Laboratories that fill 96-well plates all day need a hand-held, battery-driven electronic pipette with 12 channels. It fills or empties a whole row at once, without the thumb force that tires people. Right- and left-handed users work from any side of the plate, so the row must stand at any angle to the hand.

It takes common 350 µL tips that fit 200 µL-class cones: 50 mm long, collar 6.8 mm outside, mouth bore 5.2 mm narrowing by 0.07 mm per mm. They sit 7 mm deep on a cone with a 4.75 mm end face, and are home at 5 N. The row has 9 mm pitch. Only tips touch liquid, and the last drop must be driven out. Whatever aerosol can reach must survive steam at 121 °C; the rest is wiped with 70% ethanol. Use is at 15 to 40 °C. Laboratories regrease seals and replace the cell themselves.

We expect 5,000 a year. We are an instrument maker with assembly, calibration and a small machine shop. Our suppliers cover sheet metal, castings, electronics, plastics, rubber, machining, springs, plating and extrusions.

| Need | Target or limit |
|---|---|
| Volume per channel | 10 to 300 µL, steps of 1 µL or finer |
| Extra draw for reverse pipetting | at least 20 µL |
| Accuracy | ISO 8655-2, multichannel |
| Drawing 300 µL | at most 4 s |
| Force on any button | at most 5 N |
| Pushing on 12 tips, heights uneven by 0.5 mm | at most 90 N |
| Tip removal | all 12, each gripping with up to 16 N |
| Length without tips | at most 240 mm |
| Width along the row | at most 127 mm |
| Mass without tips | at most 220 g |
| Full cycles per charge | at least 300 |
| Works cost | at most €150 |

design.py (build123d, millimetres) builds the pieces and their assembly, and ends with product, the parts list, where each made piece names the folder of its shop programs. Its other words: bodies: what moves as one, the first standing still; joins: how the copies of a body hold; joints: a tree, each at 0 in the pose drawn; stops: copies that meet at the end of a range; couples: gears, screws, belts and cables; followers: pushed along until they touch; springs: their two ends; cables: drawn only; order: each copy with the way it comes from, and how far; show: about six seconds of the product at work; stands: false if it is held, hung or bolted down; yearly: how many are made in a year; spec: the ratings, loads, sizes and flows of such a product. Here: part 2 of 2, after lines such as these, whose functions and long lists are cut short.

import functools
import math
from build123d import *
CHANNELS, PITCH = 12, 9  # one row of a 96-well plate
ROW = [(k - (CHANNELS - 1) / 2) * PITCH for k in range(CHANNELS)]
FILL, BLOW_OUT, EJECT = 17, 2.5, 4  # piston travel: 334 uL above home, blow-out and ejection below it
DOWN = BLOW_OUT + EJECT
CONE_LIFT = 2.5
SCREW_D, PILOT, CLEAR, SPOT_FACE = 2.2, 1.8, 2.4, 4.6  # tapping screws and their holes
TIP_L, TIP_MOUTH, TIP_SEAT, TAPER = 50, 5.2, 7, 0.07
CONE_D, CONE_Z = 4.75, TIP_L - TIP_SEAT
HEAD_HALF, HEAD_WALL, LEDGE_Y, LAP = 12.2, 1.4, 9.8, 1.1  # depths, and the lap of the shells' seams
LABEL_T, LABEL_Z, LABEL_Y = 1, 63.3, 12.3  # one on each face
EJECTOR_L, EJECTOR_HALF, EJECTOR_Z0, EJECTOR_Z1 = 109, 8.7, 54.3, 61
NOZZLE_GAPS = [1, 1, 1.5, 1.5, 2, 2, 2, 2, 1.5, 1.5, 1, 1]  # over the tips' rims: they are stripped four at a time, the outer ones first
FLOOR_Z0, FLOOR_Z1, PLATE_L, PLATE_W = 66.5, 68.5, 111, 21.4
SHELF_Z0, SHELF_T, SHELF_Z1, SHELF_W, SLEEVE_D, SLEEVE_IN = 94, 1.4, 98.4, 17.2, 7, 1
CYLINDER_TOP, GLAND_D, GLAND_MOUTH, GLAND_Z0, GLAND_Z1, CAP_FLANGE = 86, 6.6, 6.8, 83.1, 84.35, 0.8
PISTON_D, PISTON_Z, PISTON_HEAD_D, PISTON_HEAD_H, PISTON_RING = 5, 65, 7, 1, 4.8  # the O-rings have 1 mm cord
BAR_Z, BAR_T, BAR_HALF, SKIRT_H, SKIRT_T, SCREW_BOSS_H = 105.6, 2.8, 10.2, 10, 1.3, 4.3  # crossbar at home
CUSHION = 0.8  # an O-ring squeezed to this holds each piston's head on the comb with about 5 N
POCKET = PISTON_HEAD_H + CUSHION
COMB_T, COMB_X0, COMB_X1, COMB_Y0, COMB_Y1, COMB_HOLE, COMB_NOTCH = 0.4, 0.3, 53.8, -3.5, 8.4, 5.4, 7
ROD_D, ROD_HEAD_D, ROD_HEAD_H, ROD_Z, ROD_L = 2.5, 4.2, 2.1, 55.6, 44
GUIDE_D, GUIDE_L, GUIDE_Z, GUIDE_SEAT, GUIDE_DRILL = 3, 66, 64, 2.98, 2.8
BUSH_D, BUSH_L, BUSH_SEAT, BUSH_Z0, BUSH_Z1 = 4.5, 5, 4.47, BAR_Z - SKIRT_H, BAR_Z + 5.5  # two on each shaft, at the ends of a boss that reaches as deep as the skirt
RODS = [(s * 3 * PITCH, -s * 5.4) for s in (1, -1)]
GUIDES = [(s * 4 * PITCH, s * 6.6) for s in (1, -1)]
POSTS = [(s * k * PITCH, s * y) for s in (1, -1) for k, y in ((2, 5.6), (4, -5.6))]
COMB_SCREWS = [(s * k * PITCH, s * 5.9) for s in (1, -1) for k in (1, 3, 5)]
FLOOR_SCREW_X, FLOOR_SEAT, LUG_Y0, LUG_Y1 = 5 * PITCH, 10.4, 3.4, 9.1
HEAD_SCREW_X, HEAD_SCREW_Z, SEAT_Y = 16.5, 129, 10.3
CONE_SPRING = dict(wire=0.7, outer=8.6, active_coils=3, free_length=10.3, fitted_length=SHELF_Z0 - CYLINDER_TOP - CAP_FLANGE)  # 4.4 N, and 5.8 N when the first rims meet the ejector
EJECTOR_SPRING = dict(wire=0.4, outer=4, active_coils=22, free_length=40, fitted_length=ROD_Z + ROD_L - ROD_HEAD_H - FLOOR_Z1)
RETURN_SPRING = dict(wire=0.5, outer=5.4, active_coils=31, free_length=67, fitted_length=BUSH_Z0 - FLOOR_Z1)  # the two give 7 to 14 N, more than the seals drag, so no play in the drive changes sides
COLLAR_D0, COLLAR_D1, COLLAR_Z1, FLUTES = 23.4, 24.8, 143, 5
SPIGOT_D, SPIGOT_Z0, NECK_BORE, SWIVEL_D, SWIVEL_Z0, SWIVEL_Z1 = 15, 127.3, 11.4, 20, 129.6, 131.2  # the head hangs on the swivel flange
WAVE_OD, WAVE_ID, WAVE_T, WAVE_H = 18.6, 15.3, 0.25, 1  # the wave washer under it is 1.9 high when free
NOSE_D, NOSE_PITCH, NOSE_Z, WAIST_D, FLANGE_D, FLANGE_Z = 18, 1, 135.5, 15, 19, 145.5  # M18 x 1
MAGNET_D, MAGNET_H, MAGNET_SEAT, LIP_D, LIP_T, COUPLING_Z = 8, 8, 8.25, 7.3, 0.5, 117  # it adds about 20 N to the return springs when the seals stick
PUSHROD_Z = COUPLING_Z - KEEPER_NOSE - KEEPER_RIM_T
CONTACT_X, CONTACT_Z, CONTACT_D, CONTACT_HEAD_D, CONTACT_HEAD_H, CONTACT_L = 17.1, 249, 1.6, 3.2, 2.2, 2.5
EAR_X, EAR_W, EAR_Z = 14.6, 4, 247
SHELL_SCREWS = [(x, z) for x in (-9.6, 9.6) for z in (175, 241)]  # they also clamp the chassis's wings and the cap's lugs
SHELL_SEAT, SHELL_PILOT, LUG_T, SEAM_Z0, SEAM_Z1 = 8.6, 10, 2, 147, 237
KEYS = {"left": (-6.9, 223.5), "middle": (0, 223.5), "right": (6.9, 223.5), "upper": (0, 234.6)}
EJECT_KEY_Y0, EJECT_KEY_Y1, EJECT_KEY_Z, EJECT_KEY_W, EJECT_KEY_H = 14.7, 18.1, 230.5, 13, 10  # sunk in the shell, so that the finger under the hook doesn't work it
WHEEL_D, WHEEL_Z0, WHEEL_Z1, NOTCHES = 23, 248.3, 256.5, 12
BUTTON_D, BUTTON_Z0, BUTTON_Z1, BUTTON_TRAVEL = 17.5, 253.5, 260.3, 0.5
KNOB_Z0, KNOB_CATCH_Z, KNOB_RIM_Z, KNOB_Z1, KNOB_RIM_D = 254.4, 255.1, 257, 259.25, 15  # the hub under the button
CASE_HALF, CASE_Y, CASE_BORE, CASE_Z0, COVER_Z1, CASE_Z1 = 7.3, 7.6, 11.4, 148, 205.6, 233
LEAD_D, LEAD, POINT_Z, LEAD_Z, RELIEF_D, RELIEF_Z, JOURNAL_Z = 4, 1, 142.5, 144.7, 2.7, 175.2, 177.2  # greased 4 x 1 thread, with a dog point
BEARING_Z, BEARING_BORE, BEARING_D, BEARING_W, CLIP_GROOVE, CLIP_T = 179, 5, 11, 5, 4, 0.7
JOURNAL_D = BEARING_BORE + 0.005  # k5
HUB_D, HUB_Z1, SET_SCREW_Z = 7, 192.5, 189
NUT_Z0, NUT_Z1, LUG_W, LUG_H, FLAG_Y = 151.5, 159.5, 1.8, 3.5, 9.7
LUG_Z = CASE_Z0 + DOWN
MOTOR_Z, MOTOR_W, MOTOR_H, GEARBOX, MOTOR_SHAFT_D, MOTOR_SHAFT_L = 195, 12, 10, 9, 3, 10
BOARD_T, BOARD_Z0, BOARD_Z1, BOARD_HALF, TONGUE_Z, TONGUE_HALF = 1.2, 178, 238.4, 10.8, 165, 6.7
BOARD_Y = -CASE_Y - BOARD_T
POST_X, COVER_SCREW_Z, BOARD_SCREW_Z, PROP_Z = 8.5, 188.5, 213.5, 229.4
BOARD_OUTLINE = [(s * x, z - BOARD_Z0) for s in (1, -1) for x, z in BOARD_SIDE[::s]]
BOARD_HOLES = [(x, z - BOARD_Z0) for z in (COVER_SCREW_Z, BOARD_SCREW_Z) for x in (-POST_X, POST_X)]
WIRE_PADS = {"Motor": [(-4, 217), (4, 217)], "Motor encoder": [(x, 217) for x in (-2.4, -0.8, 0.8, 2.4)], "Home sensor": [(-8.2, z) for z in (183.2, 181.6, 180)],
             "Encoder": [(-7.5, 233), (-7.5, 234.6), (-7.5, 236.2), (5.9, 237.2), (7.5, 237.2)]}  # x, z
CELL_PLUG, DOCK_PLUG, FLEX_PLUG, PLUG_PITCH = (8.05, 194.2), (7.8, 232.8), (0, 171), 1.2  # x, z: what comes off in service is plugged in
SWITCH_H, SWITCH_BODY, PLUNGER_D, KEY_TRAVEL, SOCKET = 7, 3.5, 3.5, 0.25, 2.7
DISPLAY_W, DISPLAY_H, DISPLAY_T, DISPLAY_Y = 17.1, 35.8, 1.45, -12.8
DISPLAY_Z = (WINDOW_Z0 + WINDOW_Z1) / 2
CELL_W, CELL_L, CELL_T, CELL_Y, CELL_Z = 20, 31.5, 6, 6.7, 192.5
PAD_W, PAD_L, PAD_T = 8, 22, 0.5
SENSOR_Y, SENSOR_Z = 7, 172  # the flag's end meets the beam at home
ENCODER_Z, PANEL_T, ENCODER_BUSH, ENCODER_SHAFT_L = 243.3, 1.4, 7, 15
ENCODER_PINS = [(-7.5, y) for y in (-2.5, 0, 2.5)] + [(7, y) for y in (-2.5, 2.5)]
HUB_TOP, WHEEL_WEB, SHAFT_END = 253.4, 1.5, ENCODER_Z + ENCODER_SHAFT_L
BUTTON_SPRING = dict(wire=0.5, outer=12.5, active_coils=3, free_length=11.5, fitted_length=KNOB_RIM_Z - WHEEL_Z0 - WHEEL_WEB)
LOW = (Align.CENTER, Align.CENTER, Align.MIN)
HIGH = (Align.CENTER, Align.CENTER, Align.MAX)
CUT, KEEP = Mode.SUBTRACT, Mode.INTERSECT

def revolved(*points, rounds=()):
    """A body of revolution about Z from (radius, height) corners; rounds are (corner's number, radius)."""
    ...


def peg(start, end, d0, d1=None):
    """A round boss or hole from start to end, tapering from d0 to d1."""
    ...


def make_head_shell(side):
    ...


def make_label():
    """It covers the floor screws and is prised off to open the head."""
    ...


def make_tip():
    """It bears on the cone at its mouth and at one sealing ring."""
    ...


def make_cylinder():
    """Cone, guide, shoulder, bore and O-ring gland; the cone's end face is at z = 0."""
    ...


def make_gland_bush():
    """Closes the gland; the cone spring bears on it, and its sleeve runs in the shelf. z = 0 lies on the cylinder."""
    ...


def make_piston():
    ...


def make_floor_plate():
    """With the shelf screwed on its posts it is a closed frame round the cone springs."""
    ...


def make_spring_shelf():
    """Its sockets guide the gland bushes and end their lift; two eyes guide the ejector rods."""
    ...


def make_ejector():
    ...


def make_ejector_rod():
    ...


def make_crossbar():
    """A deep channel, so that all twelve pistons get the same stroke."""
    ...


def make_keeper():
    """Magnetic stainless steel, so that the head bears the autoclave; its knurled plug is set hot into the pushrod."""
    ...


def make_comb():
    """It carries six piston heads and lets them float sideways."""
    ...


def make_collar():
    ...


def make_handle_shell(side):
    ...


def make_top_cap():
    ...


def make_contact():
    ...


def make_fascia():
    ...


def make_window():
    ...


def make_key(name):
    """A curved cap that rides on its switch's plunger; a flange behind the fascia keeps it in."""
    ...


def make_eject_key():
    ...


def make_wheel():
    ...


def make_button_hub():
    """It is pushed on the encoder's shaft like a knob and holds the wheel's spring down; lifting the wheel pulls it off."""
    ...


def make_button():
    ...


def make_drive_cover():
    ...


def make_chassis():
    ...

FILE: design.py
def make_drive_nut():
    """Its lip is staked hot over the magnet's edge."""
    seat, lip, end, floor = MAGNET_SEAT / 2, LIP_D / 2, COUPLING_Z - LIP_T, COUPLING_Z + MAGNET_H
    with BuildPart() as nut:
        add(revolved((0, end), (5.1, end), (5.45, LUG_Z), (5.4, LUG_Z + 2), (3.9, LUG_Z + 2.5), (3.8, NUT_Z1), (0, NUT_Z1)))
        for width, height in ((FLAG_Y + CASE_HALF, LUG_H), (FLAG_Y - CASE_Y - 0.2, SENSOR_Z - LUG_Z)):  # two lugs, and the sensor's flag on the rear one
            with BuildSketch(Plane.XY.offset(LUG_Z)), Locations((0, FLAG_Y)):
                Rectangle(LUG_W, width, align=(Align.CENTER, Align.MAX))
            extrude(amount=height, taper=0.6)
        add(revolved((0, end), (lip, end), (lip, COUPLING_Z), (seat, COUPLING_Z), (seat - 0.1, floor), (3.5, floor), (3.15, NUT_Z0), (LEAD_D / 2, NUT_Z0), (LEAD_D / 2, NUT_Z1), (0, NUT_Z1)), mode=CUT)
    return nut.part


def make_lead_screw():
    r, journal, hub, shoulder, groove = LEAD_D / 2, JOURNAL_D / 2, HUB_D / 2, BEARING_Z + BEARING_W, BEARING_Z - CLIP_T - 0.05
    with BuildPart() as screw:
        add(revolved((0, POINT_Z), (RELIEF_D / 2, POINT_Z), (RELIEF_D / 2, LEAD_Z), (r, LEAD_Z + r - RELIEF_D / 2), (r, RELIEF_Z), (RELIEF_D / 2, RELIEF_Z), (RELIEF_D / 2, JOURNAL_Z), (journal, JOURNAL_Z), (journal, groove), (CLIP_GROOVE / 2, groove), (CLIP_GROOVE / 2, BEARING_Z),
                     (journal, BEARING_Z), (journal, shoulder), (hub, shoulder), (hub, HUB_Z1 - 0.3), (hub - 0.3, HUB_Z1), (0, HUB_Z1)))
        floor = MOTOR_Z - MOTOR_SHAFT_L - 0.5
        add(revolved((0, floor - 0.9), (MOTOR_SHAFT_D / 2 + 0.01, floor), (MOTOR_SHAFT_D / 2 + 0.01, HUB_Z1), (0, HUB_Z1)), mode=CUT)
        add(peg((0, 0, SET_SCREW_Z), (0, -hub, SET_SCREW_Z), 2), mode=CUT)  # M2
    return screw.part


def make_board():
    """x as on the pipette, y up from the board's shoulders, the keys' side on top."""
    with BuildPart() as board:
        with BuildSketch():
            Polygon(*BOARD_OUTLINE, align=None)
            with Locations(BOARD_HOLES):
                Circle(CLEAR / 2, mode=CUT)
        extrude(amount=BOARD_T)
    return board.part


def make_cell_pad():
    with BuildPart() as pad:
        with BuildSketch():
            RectangleRounded(PAD_W, PAD_L, 1)
        extrude(amount=PAD_T)
    return pad.part


def make_ring(outer, inner, length):
    """Springs, bushes, tubes, bearing rings; with no bore, the magnet."""
    with BuildPart() as ring:
        Cylinder(outer / 2, length, align=LOW)
        if inner:
            Cylinder(inner / 2, length, align=LOW, mode=CUT)
        else:
            chamfer(ring.edges().filter_by(GeomType.CIRCLE), 0.15)
    return ring.part


def make_spring(sizes):
    return make_ring(sizes["outer"], sizes["outer"] - 2 * sizes["wire"], sizes["fitted_length"])


# Bought parts

def make_o_ring(bore):
    with BuildPart() as ring:
        Torus((bore + 1) / 2, 0.5)
    return ring.part


def make_wave_washer():
    turns, wave = [math.radians(10 * k) for k in range(36)], (WAVE_H - WAVE_T) / 2
    rims = [Edge.make_spline([(d / 2 * math.cos(a), d / 2 * math.sin(a), wave + wave * math.cos(3 * a)) for a in turns], periodic=True) for d in (WAVE_ID, WAVE_OD)]
    with BuildPart() as washer:
        extrude(Face.make_surface_from_curves(*rims), amount=WAVE_T, dir=(0, 0, 1))
    return washer.part


def make_bearing_outer_ring():
    """With its balls and shields."""
    r, w = BEARING_D / 2, BEARING_W
    with BuildPart() as ring:
        add(revolved((4.55, 0), (r, 0), (r, w), (4.55, w), (4.55, w - 0.3), (3.5, w - 0.3), (3.5, 0.3), (4.55, 0.3)))
    return ring.part


def make_screw(length):
    with BuildPart() as screw:
        add(revolved((0, -length), (0.2, -length), (SCREW_D / 2, 1.76 - length), (SCREW_D / 2, 0), (2.1, 0), (2.1, 1.06), (1.4, 1.83), (0, 1.83)))
        with Locations((0, 0, 1.83)), PolarLocations(0, 2, angular_range=180):
            Box(2.2, 0.5, 1, align=HIGH, mode=CUT)
    return screw.part


def make_set_screw():
    with BuildPart() as screw:
        add(revolved((0, -2.5), (0.75, -2.5), (1, -2.26), (1, 0), (0, 0)))
        with BuildSketch():
            RegularPolygon(0.45, 6, major_radius=False)
        extrude(amount=-1.2, mode=CUT)
    return screw.part


def make_e_clip():
    with BuildPart() as clip:
        add(make_ring(9, CLIP_GROOVE, CLIP_T))
        with Locations((3, 0)):
            Box(6, 3.4, 2, mode=CUT)
    return clip.part


def make_panel_nut():
    with BuildPart() as nut:
        with BuildSketch():
            RegularPolygon(5, 6, major_radius=False)
            Circle(ENCODER_BUSH / 2, mode=CUT)
        extrude(amount=2)
    return nut.part


def make_motor():
    """N20 gear motor: the gearbox's front is at z = 0, the shaft points up."""
    end = -GEARBOX - 15
    with BuildPart() as motor:
        Box(MOTOR_W, MOTOR_H, 1.5, align=HIGH)
        with Locations((0, 0, 1 - GEARBOX), (0, 0, end - 2)):  # gearbox's rear plate, encoder's board
            Box(MOTOR_W, MOTOR_H, 1, align=HIGH)
        with Locations((4.9, -3.9), (-4.9, 3.9)):
            Cylinder(1, GEARBOX, align=HIGH)
        Cylinder(2, 0.8, align=LOW)
        Cylinder(MOTOR_SHAFT_D / 2 + 0.03, 4, mode=CUT)
        with BuildSketch(Plane.XY.offset(-GEARBOX)):
            Circle(MOTOR_W / 2)
            Rectangle(MOTOR_W + 1, MOTOR_H, mode=KEEP)
        extrude(amount=end + GEARBOX)
        with Locations((-4, 0, end), (4, 0, end)):  # terminals
            Box(0.4, 1.8, 3, align=HIGH)
        add(revolved((0, end), (0.5, end), (0.5, end - 5), (3.8, end - 5), (3.8, end - 8), (0, end - 8)))  # encoder's magnet
    return motor.part


def make_motor_shaft():
    with BuildPart() as shaft:
        add(revolved((0, -4.5), (3.3, -4.5), (3.3, -1.7), (MOTOR_SHAFT_D / 2, -1.7), (MOTOR_SHAFT_D / 2, MOTOR_SHAFT_L), (0, MOTOR_SHAFT_L)))
        with Locations((0, 2, 1)):
            Box(MOTOR_SHAFT_D, 2, MOTOR_SHAFT_L, align=LOW, mode=CUT)
    return shaft.part


def make_encoder():
    """11 mm push encoder: its seat is at z = 0."""
    with BuildPart() as body:
        Box(13.2, 12, 6.5, align=HIGH)
        with Locations([(x, y, -4.8) for x, y in ENCODER_PINS]):
            Box(0.4, 0.8, 5.2, align=HIGH)
            Box(2, 0.8, 0.4, align=HIGH)
        Cylinder(ENCODER_BUSH / 2, 5, align=LOW)
        add([peg((0, 0, -3), (0, 0, 5), 5.1), peg((0, 0, -3), (0, 0, -1.4), 8.4)], mode=CUT)
    return body.part


def make_encoder_shaft():
    with BuildPart() as shaft:
        add(revolved((0, -2.4), (4, -2.4), (4, -1.4), (2.5, -1.4), (2.5, 5 + BUTTON_TRAVEL), (3, 5 + BUTTON_TRAVEL), (3, ENCODER_SHAFT_L - 0.5), (2.5, ENCODER_SHAFT_L), (0, ENCODER_SHAFT_L)))
        with Locations((3, 0, ENCODER_SHAFT_L)):
            Box(3, 6, 7, align=HIGH, mode=CUT)
    return shaft.part


def make_switch():
    with BuildPart() as body:
        Box(6, 6, SWITCH_BODY, align=LOW)
        with GridLocations(0, 4.5, 1, 2):
            Box(9, 0.7, 0.3, align=LOW)
        add(peg((0, 0, SWITCH_BODY - 1.3), (0, 0, SWITCH_BODY), PLUNGER_D + 0.2), mode=CUT)
    return body.part


def make_switch_plunger():
    with BuildPart() as plunger:
        add(peg((0, 0, SWITCH_BODY - 0.8), (0, 0, SWITCH_H), PLUNGER_D))
        chamfer(plunger.edges().sort_by(Axis.Z)[-1], 0.15)
    return plunger.part


def make_sensor():
    """Optical fork, its gap open toward -z."""
    with BuildPart() as fork:
        Box(6.4, 4.2, 5.5, align=LOW)
        Box(3, 4.2, 4, align=LOW, mode=CUT)
    return fork.part


def make_display():
    with BuildPart() as display:
        Box(DISPLAY_W, DISPLAY_H, DISPLAY_T, align=HIGH)
    return display.part


def make_cell():
    with BuildPart() as cell:
        with Locations((0, 0, 4.5)):
            Box(CELL_W, CELL_T, CELL_L - 4.5, align=LOW)
        fillet(cell.edges().filter_by(Axis.Z), 1.8)
        Box(CELL_W - 1.5, 3.6, 4.5, align=LOW)  # protection board under tape
    return cell.part


if __name__ == "__main__":
    FRONT, REAR = Rot(90, 0, 0), Rot(-90, 0, 0)  # turn a part's +z to the front or to the rear
    tip, cylinder, seal, gland_bush, piston, cone_spring = make_tip(), make_cylinder(), make_o_ring(PISTON_RING), make_gland_bush(), make_piston(), make_spring(CONE_SPRING)
    rod, rod_spring, guide, bush = make_ejector_rod(), make_spring(EJECTOR_SPRING), make_ring(GUIDE_D, GUIDE_D - 1, GUIDE_L), make_ring(BUSH_D, GUIDE_D + 0.04, BUSH_L)
    comb, label, contact, return_spring, clip_screw = make_comb(), make_label(), make_contact(), make_spring(RETURN_SPRING), make_screw(4.5)
    short_screw, long_screw, switch, plunger = make_screw(6.5), make_screw(16), make_switch(), make_switch_plunger()
    switches = [Pos(x, BOARD_Y, z) * FRONT * Rot(0, 0, 90 * (name != "upper")) for name, (x, z) in KEYS.items()] + [Pos(0, -CASE_Y, EJECT_KEY_Z) * REAR]
    motor = Pos(0, 0, MOTOR_Z) * Rot(180, 0, 0)

    assembly = Compound(children=[
        Pos() * make_head_shell(1),  # Head rear shell-1
        Pos() * make_head_shell(-1),  # Head front shell-1
        *[Pos(0, s * LABEL_Y, LABEL_Z) * turn * label for s, turn in ((-1, FRONT), (1, REAR))],  # Label
        Pos() * make_floor_plate(),  # Floor plate-1
        Pos() * make_spring_shelf(),  # Spring shelf-1
        *[Pos(x, y, SHELF_Z0 + SHELF_T) * short_screw for x, y in POSTS],  # Shelf screw
        *[Pos(x, y, GUIDE_Z) * guide for x, y in GUIDES],  # Guide shaft
        *[Pos(x, y, FLOOR_Z1) * return_spring for x, y in GUIDES],  # Return spring
        *[Pos(x, 0, 0) * tip for x in ROW],  # Tip
        *[Pos(x, 0, CONE_Z) * cylinder for x in ROW],  # Cylinder
        *[Pos(x, 0, (GLAND_Z0 + GLAND_Z1) / 2) * seal for x in ROW],  # Piston O-ring
        *[Pos(x, 0, CYLINDER_TOP) * gland_bush for x in ROW],  # Gland bush
        *[Pos(x, 0, CYLINDER_TOP + CAP_FLANGE) * cone_spring for x in ROW],  # Cone spring
        *[Pos(x, 0, PISTON_Z) * piston for x in ROW],  # Piston
        Pos() * make_crossbar(),  # Crossbar-1
        *[Pos(x, 0, BAR_Z + POCKET - CUSHION / 2) * seal for x in ROW],  # Piston cushion
        *[Pos(x, y, z) * bush for z in (BUSH_Z0, BUSH_Z1 - BUSH_L) for x, y in GUIDES],  # Guide bush
        *[Pos(0, 0, BAR_Z - COMB_T) * Rot(0, 0, turn) * comb for turn in (0, 180)],  # Piston clip
        *[Pos(x, y, BAR_Z - COMB_T) * Rot(180, 0, 0) * clip_screw for x, y in COMB_SCREWS],  # Clip screw
        Pos(0, 0, PUSHROD_Z) * make_keeper(),  # Keeper-1
        Pos(0, 0, COUPLING_Z) * make_ring(MAGNET_D, 0, MAGNET_H),  # Magnet-1
        Pos() * make_ejector(),  # Ejector-1
        *[Pos(x, y, ROD_Z) * rod for x, y in RODS],  # Ejector rod
        *[Pos(x, y, FLOOR_Z1) * rod_spring for x, y in RODS],  # Ejector spring
        *[Pos(x, s * FLOOR_SEAT, LABEL_Z) * turn * short_screw for s, turn in ((-1, FRONT), (1, REAR)) for x in (-FLOOR_SCREW_X, FLOOR_SCREW_X)],  # Floor screw
        *[Pos(x, SEAT_Y, HEAD_SCREW_Z) * REAR * long_screw for x in (-HEAD_SCREW_X, HEAD_SCREW_X)],  # Head screw
        Pos() * make_collar(),  # Collar-1
        Pos(0, 0, SWIVEL_Z0 - WAVE_H) * make_wave_washer(),  # Wave washer-1
        Pos() * make_chassis(),  # Chassis-1
        Pos() * make_drive_cover(),  # Drive cover-1
        Pos() * make_drive_nut(),  # Drive nut-1
        Pos() * make_lead_screw(),  # Lead screw-1
        Pos(0, 0, BEARING_Z) * make_ring(6.9, BEARING_BORE, BEARING_W),  # Bearing inner ring-1
        Pos(0, 0, BEARING_Z) * make_bearing_outer_ring(),  # Bearing outer ring-1
        Pos(0, 0, BEARING_Z - CLIP_T) * make_e_clip(),  # E-clip-1
        Pos(0, -HUB_D / 2, SET_SCREW_Z) * FRONT * make_set_screw(),  # Set screw-1
        motor * make_motor(),  # Motor-1
        motor * make_motor_shaft(),  # Motor shaft-1
        Pos(0, SENSOR_Y, SENSOR_Z) * REAR * make_sensor(),  # Home sensor-1
        Pos(0, -CASE_Y, BOARD_Z0) * FRONT * make_board(),  # Board-1
        *[place * switch for place in switches],  # Switch
        *[place * plunger for place in switches],  # Switch plunger
        *[Pos(x, BOARD_Y, COVER_SCREW_Z) * FRONT * long_screw for x in (-POST_X, POST_X)],  # Cover screw
        *[Pos(x, BOARD_Y, BOARD_SCREW_Z) * FRONT * short_screw for x in (-POST_X, POST_X)],  # Board screw
        Pos(0, CELL_Y, CELL_Z + 18) * REAR * make_cell_pad(),  # Cell pad-1
        Pos(0, CELL_Y + PAD_T + CELL_T / 2, CELL_Z) * make_cell(),  # Cell-1
        Pos(0, 0, ENCODER_Z) * make_encoder(),  # Encoder-1
        Pos(0, 0, ENCODER_Z) * make_encoder_shaft(),  # Encoder shaft-1
        Pos(0, 0, ENCODER_Z + 2 * PANEL_T) * make_panel_nut(),  # Encoder nut-1
        Pos() * make_handle_shell(1),  # Handle rear shell-1
        Pos() * make_handle_shell(-1),  # Handle front shell-1
        *[Pos(x, SHELL_SEAT, z) * REAR * long_screw for x, z in SHELL_SCREWS],  # Handle screw
        Pos(0, DISPLAY_Y, DISPLAY_Z) * FRONT * make_display(),  # Display-1
        Pos() * make_fascia(),  # Fascia-1
        Pos() * make_window(),  # Window-1
        Pos() * make_key("left"),  # Left key-1
        Pos() * make_key("middle"),  # Middle key-1
        Pos() * make_key("right"),  # Right key-1
        Pos() * make_key("upper"),  # Upper key-1
        Pos() * make_eject_key(),  # Eject key-1
        Pos() * make_top_cap(),  # Top cap-1
        *[Pos(s * CONTACT_X, 0, CONTACT_Z) * Rot(0, s * 90, 0) * contact for s in (-1, 1)],  # Charging contact
        Pos() * make_wheel(),  # Wheel-1
        Pos(0, 0, WHEEL_Z0 + WHEEL_WEB) * make_spring(BUTTON_SPRING),  # Button spring-1
        Pos() * make_button_hub(),  # Button hub-1
        Pos() * make_button(),  # Button-1
    ])


UP, BELOW, BACK, FORE, RIGHT, LEFT = [0, 0, 1], [0, 0, -1], [0, 1, 0], [0, -1, 0], [1, 0, 0], [-1, 0, 0]


def copies(name, count):
    return [f"{name}-{k + 1}" for k in range(count)]


def made(name, material, finish, **more):
    return {name: {"folder": name.lower().replace(" ", "_"), "material": material, "finish": finish, **more}}


def bought(name, what, material, finish, grams, **more):
    return {name: {"bought": what, "material": material, "finish": finish, "grams": grams, **more}}


def thread(male, d, pitch, z0, z1):
    return {"male": male, "d": d, "pitch": pitch, "from": [0, 0, z0], "to": [0, 0, z1]}


def slide(name, on, at, axis, travel, **more):
    return {"name": name, "type": "slide", "on": on, "moves": name, "at": at, "axis": axis, "range": travel, **more}


def hinge(name, z, **more):
    return {"name": name, "type": "hinge", "on": "handle", "moves": name, "at": [0, 0, z], "axis": UP, **more}


def put(names, way=None, travel=None, **more):
    return {"put": names if isinstance(names, list) else [names], **({"from": way, "travel": travel} if way else {}), **more}


def wire(d, colour, *through):
    return {"d": d, "finish": colour + " plastic", "through": [["handle", point, way] for point, way in through]}


def pad(x, z):
    """A lead's end, soldered through the board from behind."""
    return [x, -CASE_Y, z], FORE


def key_press(name, cap, at):
    return {"act": "key press", "joint": name, "from": 0, "to": KEY_TRAVEL, "grip": cap, "at": at, "hold": "Handle rear shell-1", "by": ["the dome of a bought switch"],
            "curve": [[0, 1], [0.15, 3.5], [0.2, 2.2], [KEY_TRAVEL, 4]], "source": "usual values"}


WHITE, BLACK, POLES = "#f2f2f4 plastic", "#1b1b1d plastic", ("red", "black")
MOTOR = "micro metal gear motor N20, high power, 3.7 V 1.5 W, 300 rpm, encoder"  # 115 N mm and 1.5 A at stall
ENCODER = "push encoder 11 mm, long life (1,000,000 presses), 20 detents, 3 N switch, D shaft 6 x 15"
SWITCH = "tactile switch 6 x 6 x 7, surface mount, 3.5 N"
NOSE_THREAD = [thread(True, NOSE_D, NOSE_PITCH, NOSE_Z, COLLAR_Z1 + 0.5)]
COLLAR_THREAD = [thread(False, NOSE_D, NOSE_PITCH, NOSE_Z, COLLAR_Z1)]
CAPS = ["Left key-1", "Middle key-1", "Right key-1", "Upper key-1", "Eject key-1"]
KEY_JOINTS = [name + " key" for name in (*KEYS, "eject")]
NUMBERED = list(enumerate(ROW, 1))
PLUG_Y = BOARD_Y - 0.7
UNSCREWED = -360 * (COLLAR_Z1 - NOSE_Z) / NOSE_PITCH
TURN = 360 / LEAD  # degrees of the motor for 1 mm of the pistons

product = {
    "name": "12-channel electronic pipette, 10 to 300 uL",
    "yearly": 5000,
    "stands": False,
    "pieces": {
        **made("Head rear shell", "PPSU", WHITE), **made("Head front shell", "PPSU", WHITE), **made("Label", "PPSU", "#e6e6e8 plastic"),
        **made("Floor plate", "PPS-GF40", BLACK), **made("Spring shelf", "PPS-GF40", BLACK), **made("Crossbar", "PPS-GF40", BLACK),
        **made("Cylinder", "PEI", BLACK), **made("Gland bush", "PVDF", WHITE), **made("Piston", "PEI", "#c98a2c plastic"),
        **made("Piston clip", "stainless spring steel 301", "stainless steel"), **made("Keeper", "stainless steel 430", "stainless steel"),
        **made("Ejector", "PPS-GF40", BLACK), **made("Ejector rod", "stainless steel 304", "stainless steel"),
        **{name: entry for spring in ("Cone", "Ejector", "Button") for name, entry in made(spring + " spring", "stainless steel 304", "stainless steel").items()},
        **made("Return spring", "stainless spring steel 301", "stainless steel"),
        **made("Collar", "PPSU", WHITE, threads=COLLAR_THREAD),
        **made("Chassis", "PBT-GF30", BLACK, threads=NOSE_THREAD), **made("Drive cover", "PBT-GF30", BLACK),
        **made("Drive nut", "acetal (POM)", WHITE, set=True, threads=[thread(False, LEAD_D, LEAD, NUT_Z0, NUT_Z1)]),
        **made("Lead screw", "stainless steel 303", "stainless steel", threads=[thread(True, LEAD_D, LEAD, LEAD_Z, RELIEF_Z)]),
        **made("Board", "FR4", "green"), **made("Cell pad", "foam", "grey foam"),
        **made("Handle rear shell", "PC-ABS", WHITE), **made("Handle front shell", "PC-ABS", WHITE), **made("Top cap", "PC-ABS", WHITE),
        **made("Fascia", "PC-ABS", BLACK), **made("Window", "PC", "#4d151a tinted plastic"),
        **made("Left key", "PC-ABS", BLACK), **made("Middle key", "PC-ABS", BLACK), **made("Right key", "PC-ABS", BLACK), **made("Upper key", "PC-ABS", BLACK), **made("Eject key", "PC-ABS", BLACK),
        **made("Wheel", "acetal (POM)", "#33344a plastic"), **made("Button hub", "PC-ABS", BLACK), **made("Button", "acetal (POM)", "#f58a0c plastic"), **made("Charging contact", "brass C260", "gold"),
        **bought("Tip", "pipette tip 350 uL, collar of tip 200", "PP medical", "clear", 0.28, prop=True),
        **bought("Guide shaft", "ground stainless tube 3 h6 x 0.5 x 66", "stainless steel", "stainless steel", 2.05),
        **bought("Guide bush", "wrapped composite bush 3 x 4.5 x 5", "bronze, PTFE", "bronze", 0.33),
        **{name: {"bought": "ORING 4.8x1", "material": "rubber EPDM 50 Shore A"} for name in ("Piston O-ring", "Piston cushion")},  # greased, the twelve seals drag about 3 to 6 N, more after standing
        **bought("Wave washer", "wave spring washer for bearing 626, 18.6 x 15.3 x 0.25, 25 N", "stainless spring steel", "stainless steel", 0.17, flexible=True),
        "Magnet": {"bought": "MAGNET 8x8"}, "Clip screw": {"bought": "TAPPING 2.2x4.5", "finish": "stainless steel"},
        **{name: {"bought": "TAPPING 2.2x6.5", "finish": "stainless steel"} for name in ("Shelf screw", "Floor screw", "Board screw")},
        **{name: {"bought": "TAPPING 2.2x16", "finish": "stainless steel"} for name in ("Head screw", "Cover screw", "Handle screw")},
        "Bearing inner ring": {"bought": "BEARING 685"}, "Bearing outer ring": {"bought": "BEARING 685"}, "E-clip": {"bought": "DIN6799 4"}, "Set screw": {"bought": "ISO4026 M2x2.5"},
        **bought("Motor", MOTOR, "steel", "zinc steel", 10.5), **bought("Motor shaft", MOTOR, "steel", "steel", 1.5),
        **bought("Encoder", ENCODER, "zinc steel", "zinc steel", 4.5, threads=[thread(True, ENCODER_BUSH, 0.75, 0.5, 5)]), **bought("Encoder shaft", ENCODER, "aluminium", "aluminium", 1),
        **bought("Encoder nut", "thin panel nut M7x0.75, hexagon 10, 2 thick, brass", "brass", "brass", 0.8, threads=[thread(False, ENCODER_BUSH, 0.75, 0, 2)]),
        **bought("Switch", SWITCH, "pa6", "black plastic", 0.25), **bought("Switch plunger", SWITCH, "pom", "grey plastic", 0.06),
        **bought("Home sensor", "slotted optical switch, gap 3, 3.3 V, with leads", "plastic", "black plastic", 0.3),
        **bought("Display", "OLED panel 64 x 128, 17.1 x 35.8, I2C, with charge pump, 3.3 V 0.08 W, on a 14-way flex tail 30 long", "glass", "#4d151a plastic", 2.5),
        **bought("Cell", "lithium polymer pouch cell 602030, 3.7 V, 300 mAh, with protection board, 10k NTC thermistor and three leads to a JST ACH plug", "foil pouch, lithium polymer", "silver foil", 7.7),
    },
    "bodies": {
        "handle": ["Chassis-1"],
        "collar": ["Collar-1"],
        "motor": ["Lead screw-1", "Motor shaft-1", "Set screw-1", "Bearing inner ring-1", "E-clip-1"],
        "drive": ["Drive nut-1", "Magnet-1"],
        "head": ["Head rear shell-1", "Head front shell-1", "Floor plate-1", "Spring shelf-1", "Wave washer-1", *copies("Label", 2), *copies("Shelf screw", 4), *copies("Guide shaft", 2), *copies("Floor screw", 4), *copies("Head screw", 2)],
        "pistons": ["Crossbar-1", "Keeper-1", *copies("Piston", CHANNELS), *copies("Piston cushion", CHANNELS), *copies("Guide bush", 4), *copies("Piston clip", 2), *copies("Clip screw", 6)],
        "ejector": ["Ejector-1", *copies("Ejector rod", 2)],
        **{f"cone {k}": [f"Cylinder-{k}", f"Piston O-ring-{k}", f"Gland bush-{k}"] for k, x in NUMBERED},
        **{f"tip {k}": [f"Tip-{k}"] for k, x in NUMBERED},
        "wheel": ["Wheel-1"],
        "button": ["Button-1", "Button hub-1", "Encoder shaft-1"],
        **{name: [cap, moving] for name, cap, moving in zip(KEY_JOINTS, CAPS, copies("Switch plunger", 5))},  # each cap only rides on its plunger, shut in by the housing
    },
    "joins": [
        ["Label-1", "Head front shell-1", "press"], ["Label-2", "Head rear shell-1", "press"],
        *[[shaft, "Floor plate-1", "press"] for shaft in copies("Guide shaft", 2)], *[[bush, "Crossbar-1", "press"] for bush in copies("Guide bush", 4)],
        *[[f"Gland bush-{k}", f"Cylinder-{k}", "press"] for k, x in NUMBERED],
        *[[rod, "Ejector-1", "press"] for rod in copies("Ejector rod", 2)],
        ["Keeper-1", "Crossbar-1", "press"],  # pressed in hot, so that the plastic flows into its knurl
        ["Drive nut-1", "Magnet-1", "stake"], ["Bearing inner ring-1", "Lead screw-1", "press"],
        ["Set screw-1", "Lead screw-1", "glue"],  # thread locker
        ["Home sensor-1", "Chassis-1", "glue"], ["Cell pad-1", "Chassis-1", "glue"], ["Cell-1", "Cell pad-1", "glue"],
        *[[switch, "Board-1", "solder"] for switch in copies("Switch", 5)],
        ["Display-1", "Handle front shell-1", "glue"], ["Fascia-1", "Handle front shell-1", "glue"], ["Window-1", "Fascia-1", "glue"],
        *[[contact, "Top cap-1", "glue"] for contact in copies("Charging contact", 2)], ["Button hub-1", "Encoder shaft-1", "press"], ["Button-1", "Button hub-1", "snap"],
    ],
    "joints": [
        hinge("motor", BEARING_Z, range=[-FILL * TURN, DOWN * TURN]),
        slide("drive", "handle", [0, 0, LUG_Z], UP, [-DOWN, FILL]),
        hinge("collar", NOSE_Z, type="screw", pitch=NOSE_PITCH, range=[UNSCREWED, 0], comes_out=True),
        hinge("head", SWIVEL_Z1, on="collar", holds_by=["Wave washer-1", "Collar-1"]),
        slide("pistons", "head", [*GUIDES[0], BAR_Z], UP, [-DOWN, FILL]),
        slide("ejector", "head", [0, 0, EJECTOR_Z0], UP, [-EJECT, 0]),
        *[slide(f"cone {k}", "head", [x, 0, FLOOR_Z1], UP, [0, CONE_LIFT]) for k, x in NUMBERED],
        *[slide(f"tip {k}", f"cone {k}", [x, 0, TIP_L], BELOW, [0, 12], loose=True, holds_by=[f"Tip-{k}", f"Cylinder-{k}"]) for k, x in NUMBERED],
        hinge("wheel", WHEEL_Z0, holds_by=["Encoder shaft-1", "Encoder-1"]),
        slide("button", "wheel", [0, 0, HUB_TOP], BELOW, [0, BUTTON_TRAVEL]),
        *[slide(name + " key", "handle", [x, BOARD_Y - SWITCH_BODY, z], BACK, [0, KEY_TRAVEL]) for name, (x, z) in KEYS.items()],
        slide("eject key", "handle", [0, SWITCH_BODY - CASE_Y, EJECT_KEY_Z], FORE, [0, KEY_TRAVEL]),
    ],
    "couples": [{"follows": "drive", "drive": "motor", "ratio": -1 / TURN, "between": ["Drive nut-1", "Lead screw-1"]}],
    "followers": [{"joint": "pistons", "between": ["Keeper-1", "Magnet-1"], "toward": 1},
                  {"joint": "ejector", "between": ["Ejector rod-1", "Crossbar-1"], "toward": 1}],
    "stops": [{"joint": "drive", "at": FILL, "between": ["Drive nut-1", "Chassis-1"]}, {"joint": "drive", "at": -DOWN, "between": ["Drive nut-1", "Chassis-1"]},
              {"joint": "ejector", "at": 0, "between": ["Ejector-1", "Floor plate-1"]}, {"joint": "collar", "at": 0, "between": ["Collar-1", "Chassis-1"]},
              *[{"joint": "button", "at": at, "between": ["Encoder shaft-1", "Encoder-1"]} for at in (0, BUTTON_TRAVEL)],
              *[{"joint": f"cone {k}", "at": at, "between": pair} for k, x in NUMBERED for at, pair in ((0, [f"Cylinder-{k}", "Floor plate-1"]), (CONE_LIFT, [f"Gland bush-{k}", "Spring shelf-1"]))]],
    "springs": [*[{"copy": f"Cone spring-{k}", "from": [f"cone {k}", [x, 0, CYLINDER_TOP + CAP_FLANGE]], "to": ["head", [x, 0, SHELF_Z0]]} for k, x in NUMBERED],
                *[{"copy": f"Ejector spring-{k}", "from": ["head", [x, y, FLOOR_Z1]], "to": ["ejector", [x, y, ROD_Z + ROD_L - ROD_HEAD_H]]} for k, (x, y) in enumerate(RODS, 1)],
                *[{"copy": f"Return spring-{k}", "from": ["head", [x, y, FLOOR_Z1]], "to": ["pistons", [x, y, BUSH_Z0]]} for k, (x, y) in enumerate(GUIDES, 1)],
                {"copy": "Button spring-1", "from": ["wheel", [0, 0, WHEEL_Z0 + WHEEL_WEB]], "to": ["button", [0, 0, KNOB_RIM_Z]]}],
    "cables": [
        *[wire(0.8, colour, ([3 + 1.5 * k, 10.2, CELL_Z], BELOW), ([7.5, 9.8, CELL_Z - 1.2], RIGHT), ([10.5, 4, z], FORE), ([BOARD_HALF + 0.45, BOARD_Y + 0.6, z], FORE), ([CELL_PLUG[0] + 2, PLUG_Y, z], LEFT))
          for k, colour in enumerate((*POLES, "white")) for z in [CELL_PLUG[1] + (k - 1) * PLUG_PITCH]],
        *[wire(0.7, colour, ([x, -MOTOR_H / 2, 221.5], FORE), pad(x, z)) for colour, (x, z) in zip(POLES, WIRE_PADS["Motor"])],
        *[wire(0.5, "grey", ([x, -MOTOR_H / 2, 221.5], FORE), pad(x, z)) for x, z in WIRE_PADS["Motor encoder"]],
        *[wire(0.5, "grey", ([-1 - 0.7 * k, SENSOR_Y + 4.8, SENSOR_Z + 2.1], UP), ([-5, 8.5, z], LEFT), ([x, 4, z], FORE), pad(x, z)) for k, (x, z) in enumerate(WIRE_PADS["Home sensor"])],
        *[wire(0.5, "grey", ([x, y, ENCODER_Z - 10], BELOW), pad(*at)) for (x, y), at in zip(ENCODER_PINS, WIRE_PADS["Encoder"])],
        *[wire(0.6, colour, ([s * EAR_X, 0, CONTACT_Z], [-s, 0, 0]), ([s * 13.7, -1.5, 247], BELOW), ([s * 10, -8, 244.4], FORE), ([-s * 2, -11.5 + s, 241], [-s, 0, 0]),  # slack for the cap to be lifted
               ([4.5, -11.5 + s, 238.5], RIGHT), ([DOCK_PLUG[0] + s * PLUG_PITCH / 2, PLUG_Y, DOCK_PLUG[1] + 2], BELOW)) for s, colour in zip((1, -1), POLES)],
        *[wire(0.3, "orange", ([x, DISPLAY_Y + DISPLAY_T - 0.2, DISPLAY_Z - DISPLAY_H / 2], BELOW), ([x, -11.5, TONGUE_Z - 3], BELOW), ([x, PLUG_Y, TONGUE_Z - 3], UP), ([x, PLUG_Y, FLEX_PLUG[1] - 3], UP))
          for x in (-3, -1, 1, 3)],
    ],
    "order": [
        {"group": "crossbar", "steps": [put("Crossbar-1"), put(copies("Guide bush", 2), BELOW, 8), put(copies("Guide bush", 4)[2:], UP, 8), put("Keeper-1", UP, 7), put(copies("Piston cushion", CHANNELS), BELOW, 18),
                                        put(copies("Piston", CHANNELS), BELOW, 18), put(copies("Piston clip", 2), BELOW, 45), put(copies("Clip screw", 6), BELOW, 48)]},
        {"group": "channels", "steps": [put("Floor plate-1"), put(copies("Guide shaft", 2), UP, 32), *[put(copies("Cylinder", CHANNELS)[k::2], UP, 90) for k in (0, 1)], put(copies("Piston O-ring", CHANNELS), UP, 50),
                                        put(copies("Gland bush", CHANNELS), UP, 50), put(copies("Cone spring", CHANNELS), UP, 45), put("Ejector-1", BELOW, 22), put(copies("Ejector spring", 2), UP, 65),
                                        put(copies("Ejector rod", 2), UP, 77), put("Spring shelf-1", UP, 38), put(copies("Shelf screw", 4), UP, 44), put(copies("Return spring", 2), UP, 65), put("@crossbar", UP, 68)]},
        {"group": "collar", "steps": [put("Collar-1"), put("Wave washer-1", BELOW, 5)]},
        {"group": "head", "steps": [put("Head rear shell-1"), put("@channels", FORE, 25), put("@collar", FORE, 28), put("Head front shell-1", FORE, 20),
                                    put(["Floor screw-1", "Floor screw-2"], FORE, 12), put(["Floor screw-3", "Floor screw-4", *copies("Head screw", 2)], BACK, 22), put("Label-1", FORE, 6), put("Label-2", BACK, 6)]},
        {"group": "drive", "steps": [put("Lead screw-1"), put(["Bearing inner ring-1", "Bearing outer ring-1"], BELOW, 43), put("E-clip-1", LEFT, 12), put(["Motor-1", "Motor shaft-1"], UP, 12),
                                     put("Set screw-1", FORE, 6), put("Drive nut-1", BELOW, 32), put("Magnet-1", BELOW, 10)]},
        {"group": "board", "steps": [put("Board-1"), put(copies("Switch", 4) + copies("Switch plunger", 4), FORE, 5), put(["Switch-5", "Switch plunger-5"], BACK, 5)]},
        {"group": "front", "steps": [put("Handle front shell-1"), put("Display-1", BACK, 16), put("Window-1", FORE, 10), put("Fascia-1", FORE, 10)]},
        {"group": "cap", "steps": [put("Top cap-1"), put("Charging contact-1", LEFT, 6), put("Charging contact-2", RIGHT, 6)]},
        {"group": "button", "steps": [put("Button hub-1"), put("Button-1", UP, 8)]},
        put("Chassis-1"), put("@drive", FORE, 20), put("Drive cover-1", FORE, 12), put(["Encoder-1", "Encoder shaft-1"], FORE, 16), put("@board", FORE, 12),
        put(copies("Cover screw", 2) + copies("Board screw", 2), FORE, 25), put("Home sensor-1", BACK, 6), put("Cell pad-1", BACK, 8), put("Cell-1", BACK, 6),
        put(CAPS[:4], FORE, 10), put("Eject key-1", BACK, 22), put("Handle rear shell-1", BACK, 24),
        put("@front", FORE, 22), put("@cap", UP, 28),  # display and cap are plugged in before the front shell closes, and the cap waits beside the shaft on its slack leads
        put(copies("Handle screw", 4), BACK, 28), put("Encoder nut-1", UP, 15), put("Wheel-1", UP, 12), put("Button spring-1", UP, 10), put("@button", UP, 8),
        put("@head", BELOW, 30), put(copies("Tip", CHANNELS), BELOW, 10),
    ],
    "show": [{"move": {"wheel": 108}, "seconds": 0.6}, {"move": {"button": BUTTON_TRAVEL}, "seconds": 0.2}, {"light": True, "seconds": 0.2},
             {"move": {"button": 0, "motor": -FILL * TURN}, "seconds": 1.2}, {"move": {"head": 45}, "seconds": 0.6}, {"move": {"head": 0, "motor": BLOW_OUT * TURN}, "seconds": 1.2},
             {"move": {"eject key": KEY_TRAVEL}, "seconds": 0.2}, {"move": {"eject key": 0, "motor": (BLOW_OUT + min(NOZZLE_GAPS)) * TURN}, "seconds": 0.3},
             {"move": {"motor": DOWN * TURN, **{f"tip {k}": EJECT - gap + 1 for k, gap in enumerate(NOZZLE_GAPS, 1)}}, "seconds": 0.4},
             {"move": {f"tip {k}": 12 for k, x in NUMBERED}, "seconds": 0.4}, {"move": {"motor": 0}, "seconds": 0.6}],

    "spec": {
        "size": [115, None, 217], "grams": 245, "volts": 3.7, "watts": 1, "run_hours": 1,  # the hour is of motor time, some 500 fills, and not of time switched on
        "mates": [["Cylinder-1", "tip cone 200"], ["Cylinder-1", "pitch 9"]],
        "wetted": copies("Tip", CHANNELS), "meets": ["water", "ethanol"], "range_c": [15, 40],
        # Four tips of 16 N at a time, four springs and the seals; tips seated by the cone springs need half of it. The bridge holds the motor to 0.83 A, 60 N mm.
        "work": [{"drive": "motor", "by": "motor", "out": "drive", "travel": FILL + DOWN, "newtons": 93, "rated": 60}],
        "flows": [{"of": "air", "bar": 0.05, "in": [ROW[0], 0, 1], "out": [ROW[0], 0, PISTON_Z - 1], "bore": 0.4}],
        "acts": [
            {"act": "volume dial", "joint": "wheel", "from": 0, "to": 18, "grip": "Wheel-1", "at": [2.9, -10.9, 254.5], "hold": "Handle rear shell-1", "by": ["the detents of a bought encoder"],
             "curve": [[0, 3], [4.5, 12], [9, 3], [13.5, -4], [18, 3]], "source": "usual values"},
            key_press("middle key", "Middle key-1", [0, -19.3, KEYS["middle"][1]]),
            {"act": "swivel the head", "joint": "head", "from": 0, "to": 90, "grip": "Head front shell-1", "at": [50, -HEAD_HALF, 100], "hold": "Handle rear shell-1", "by": [["Wave washer-1", "Collar-1"]],
             "curve": [[0, 0], [2, 2.6], [5, 2.2], [90, 2.2]], "source": "worked"},
            {"act": "tip on", "joint": "tip 1", "from": 12, "to": 0, "grip": "Tip-1", "at": [ROW[0], -3, TIP_L - 5], "hold": "Handle rear shell-1", "by": [["Tip-1", "Cylinder-1"]],
             "curve": [[12, 0], [0.6, 0], [0, 5]], "source": "usual values"},
            {"act": "seat a tip on its sprung cone", "joint": "cone 1", "from": 0, "to": NOZZLE_GAPS[0], "grip": "Cylinder-1", "at": [ROW[0], 0, CONE_Z], "hold": "Handle rear shell-1",
             "by": ["Cone spring-1", ["Piston O-ring-1", "Piston-1"]], "curve": [[0, 4.8], [NOZZLE_GAPS[0], 6.2]], "source": "worked"},
            {"act": "press the button to fill or dispense", "joint": "button", "from": 0, "to": BUTTON_TRAVEL, "grip": "Button-1", "at": [0, 0, BUTTON_Z1], "hold": "Handle rear shell-1",
             "by": ["Button spring-1", "the dome of a bought switch"], "curve": [[0, 1], [0.3, 3.5], [0.4, 2.3], [BUTTON_TRAVEL, 3.5]], "source": "usual values"},
            key_press("eject key", "Eject key-1", [0, EJECT_KEY_Y1, EJECT_KEY_Z]),
            {"act": "unscrew the head for the autoclave", "joint": "collar", "from": 0, "to": UNSCREWED, "grip": "Collar-1", "at": [COLLAR_D1 / 2, 0, COLLAR_Z1 - 2.5], "hold": "Handle rear shell-1",
             "by": [["Collar-1", "Chassis-1"], "Return spring-1", "Return spring-2"], "curve": [[0, 300], [-15, 60], [-30, 35], [UNSCREWED, 30]], "source": "usual values"},
        ],
    },
}
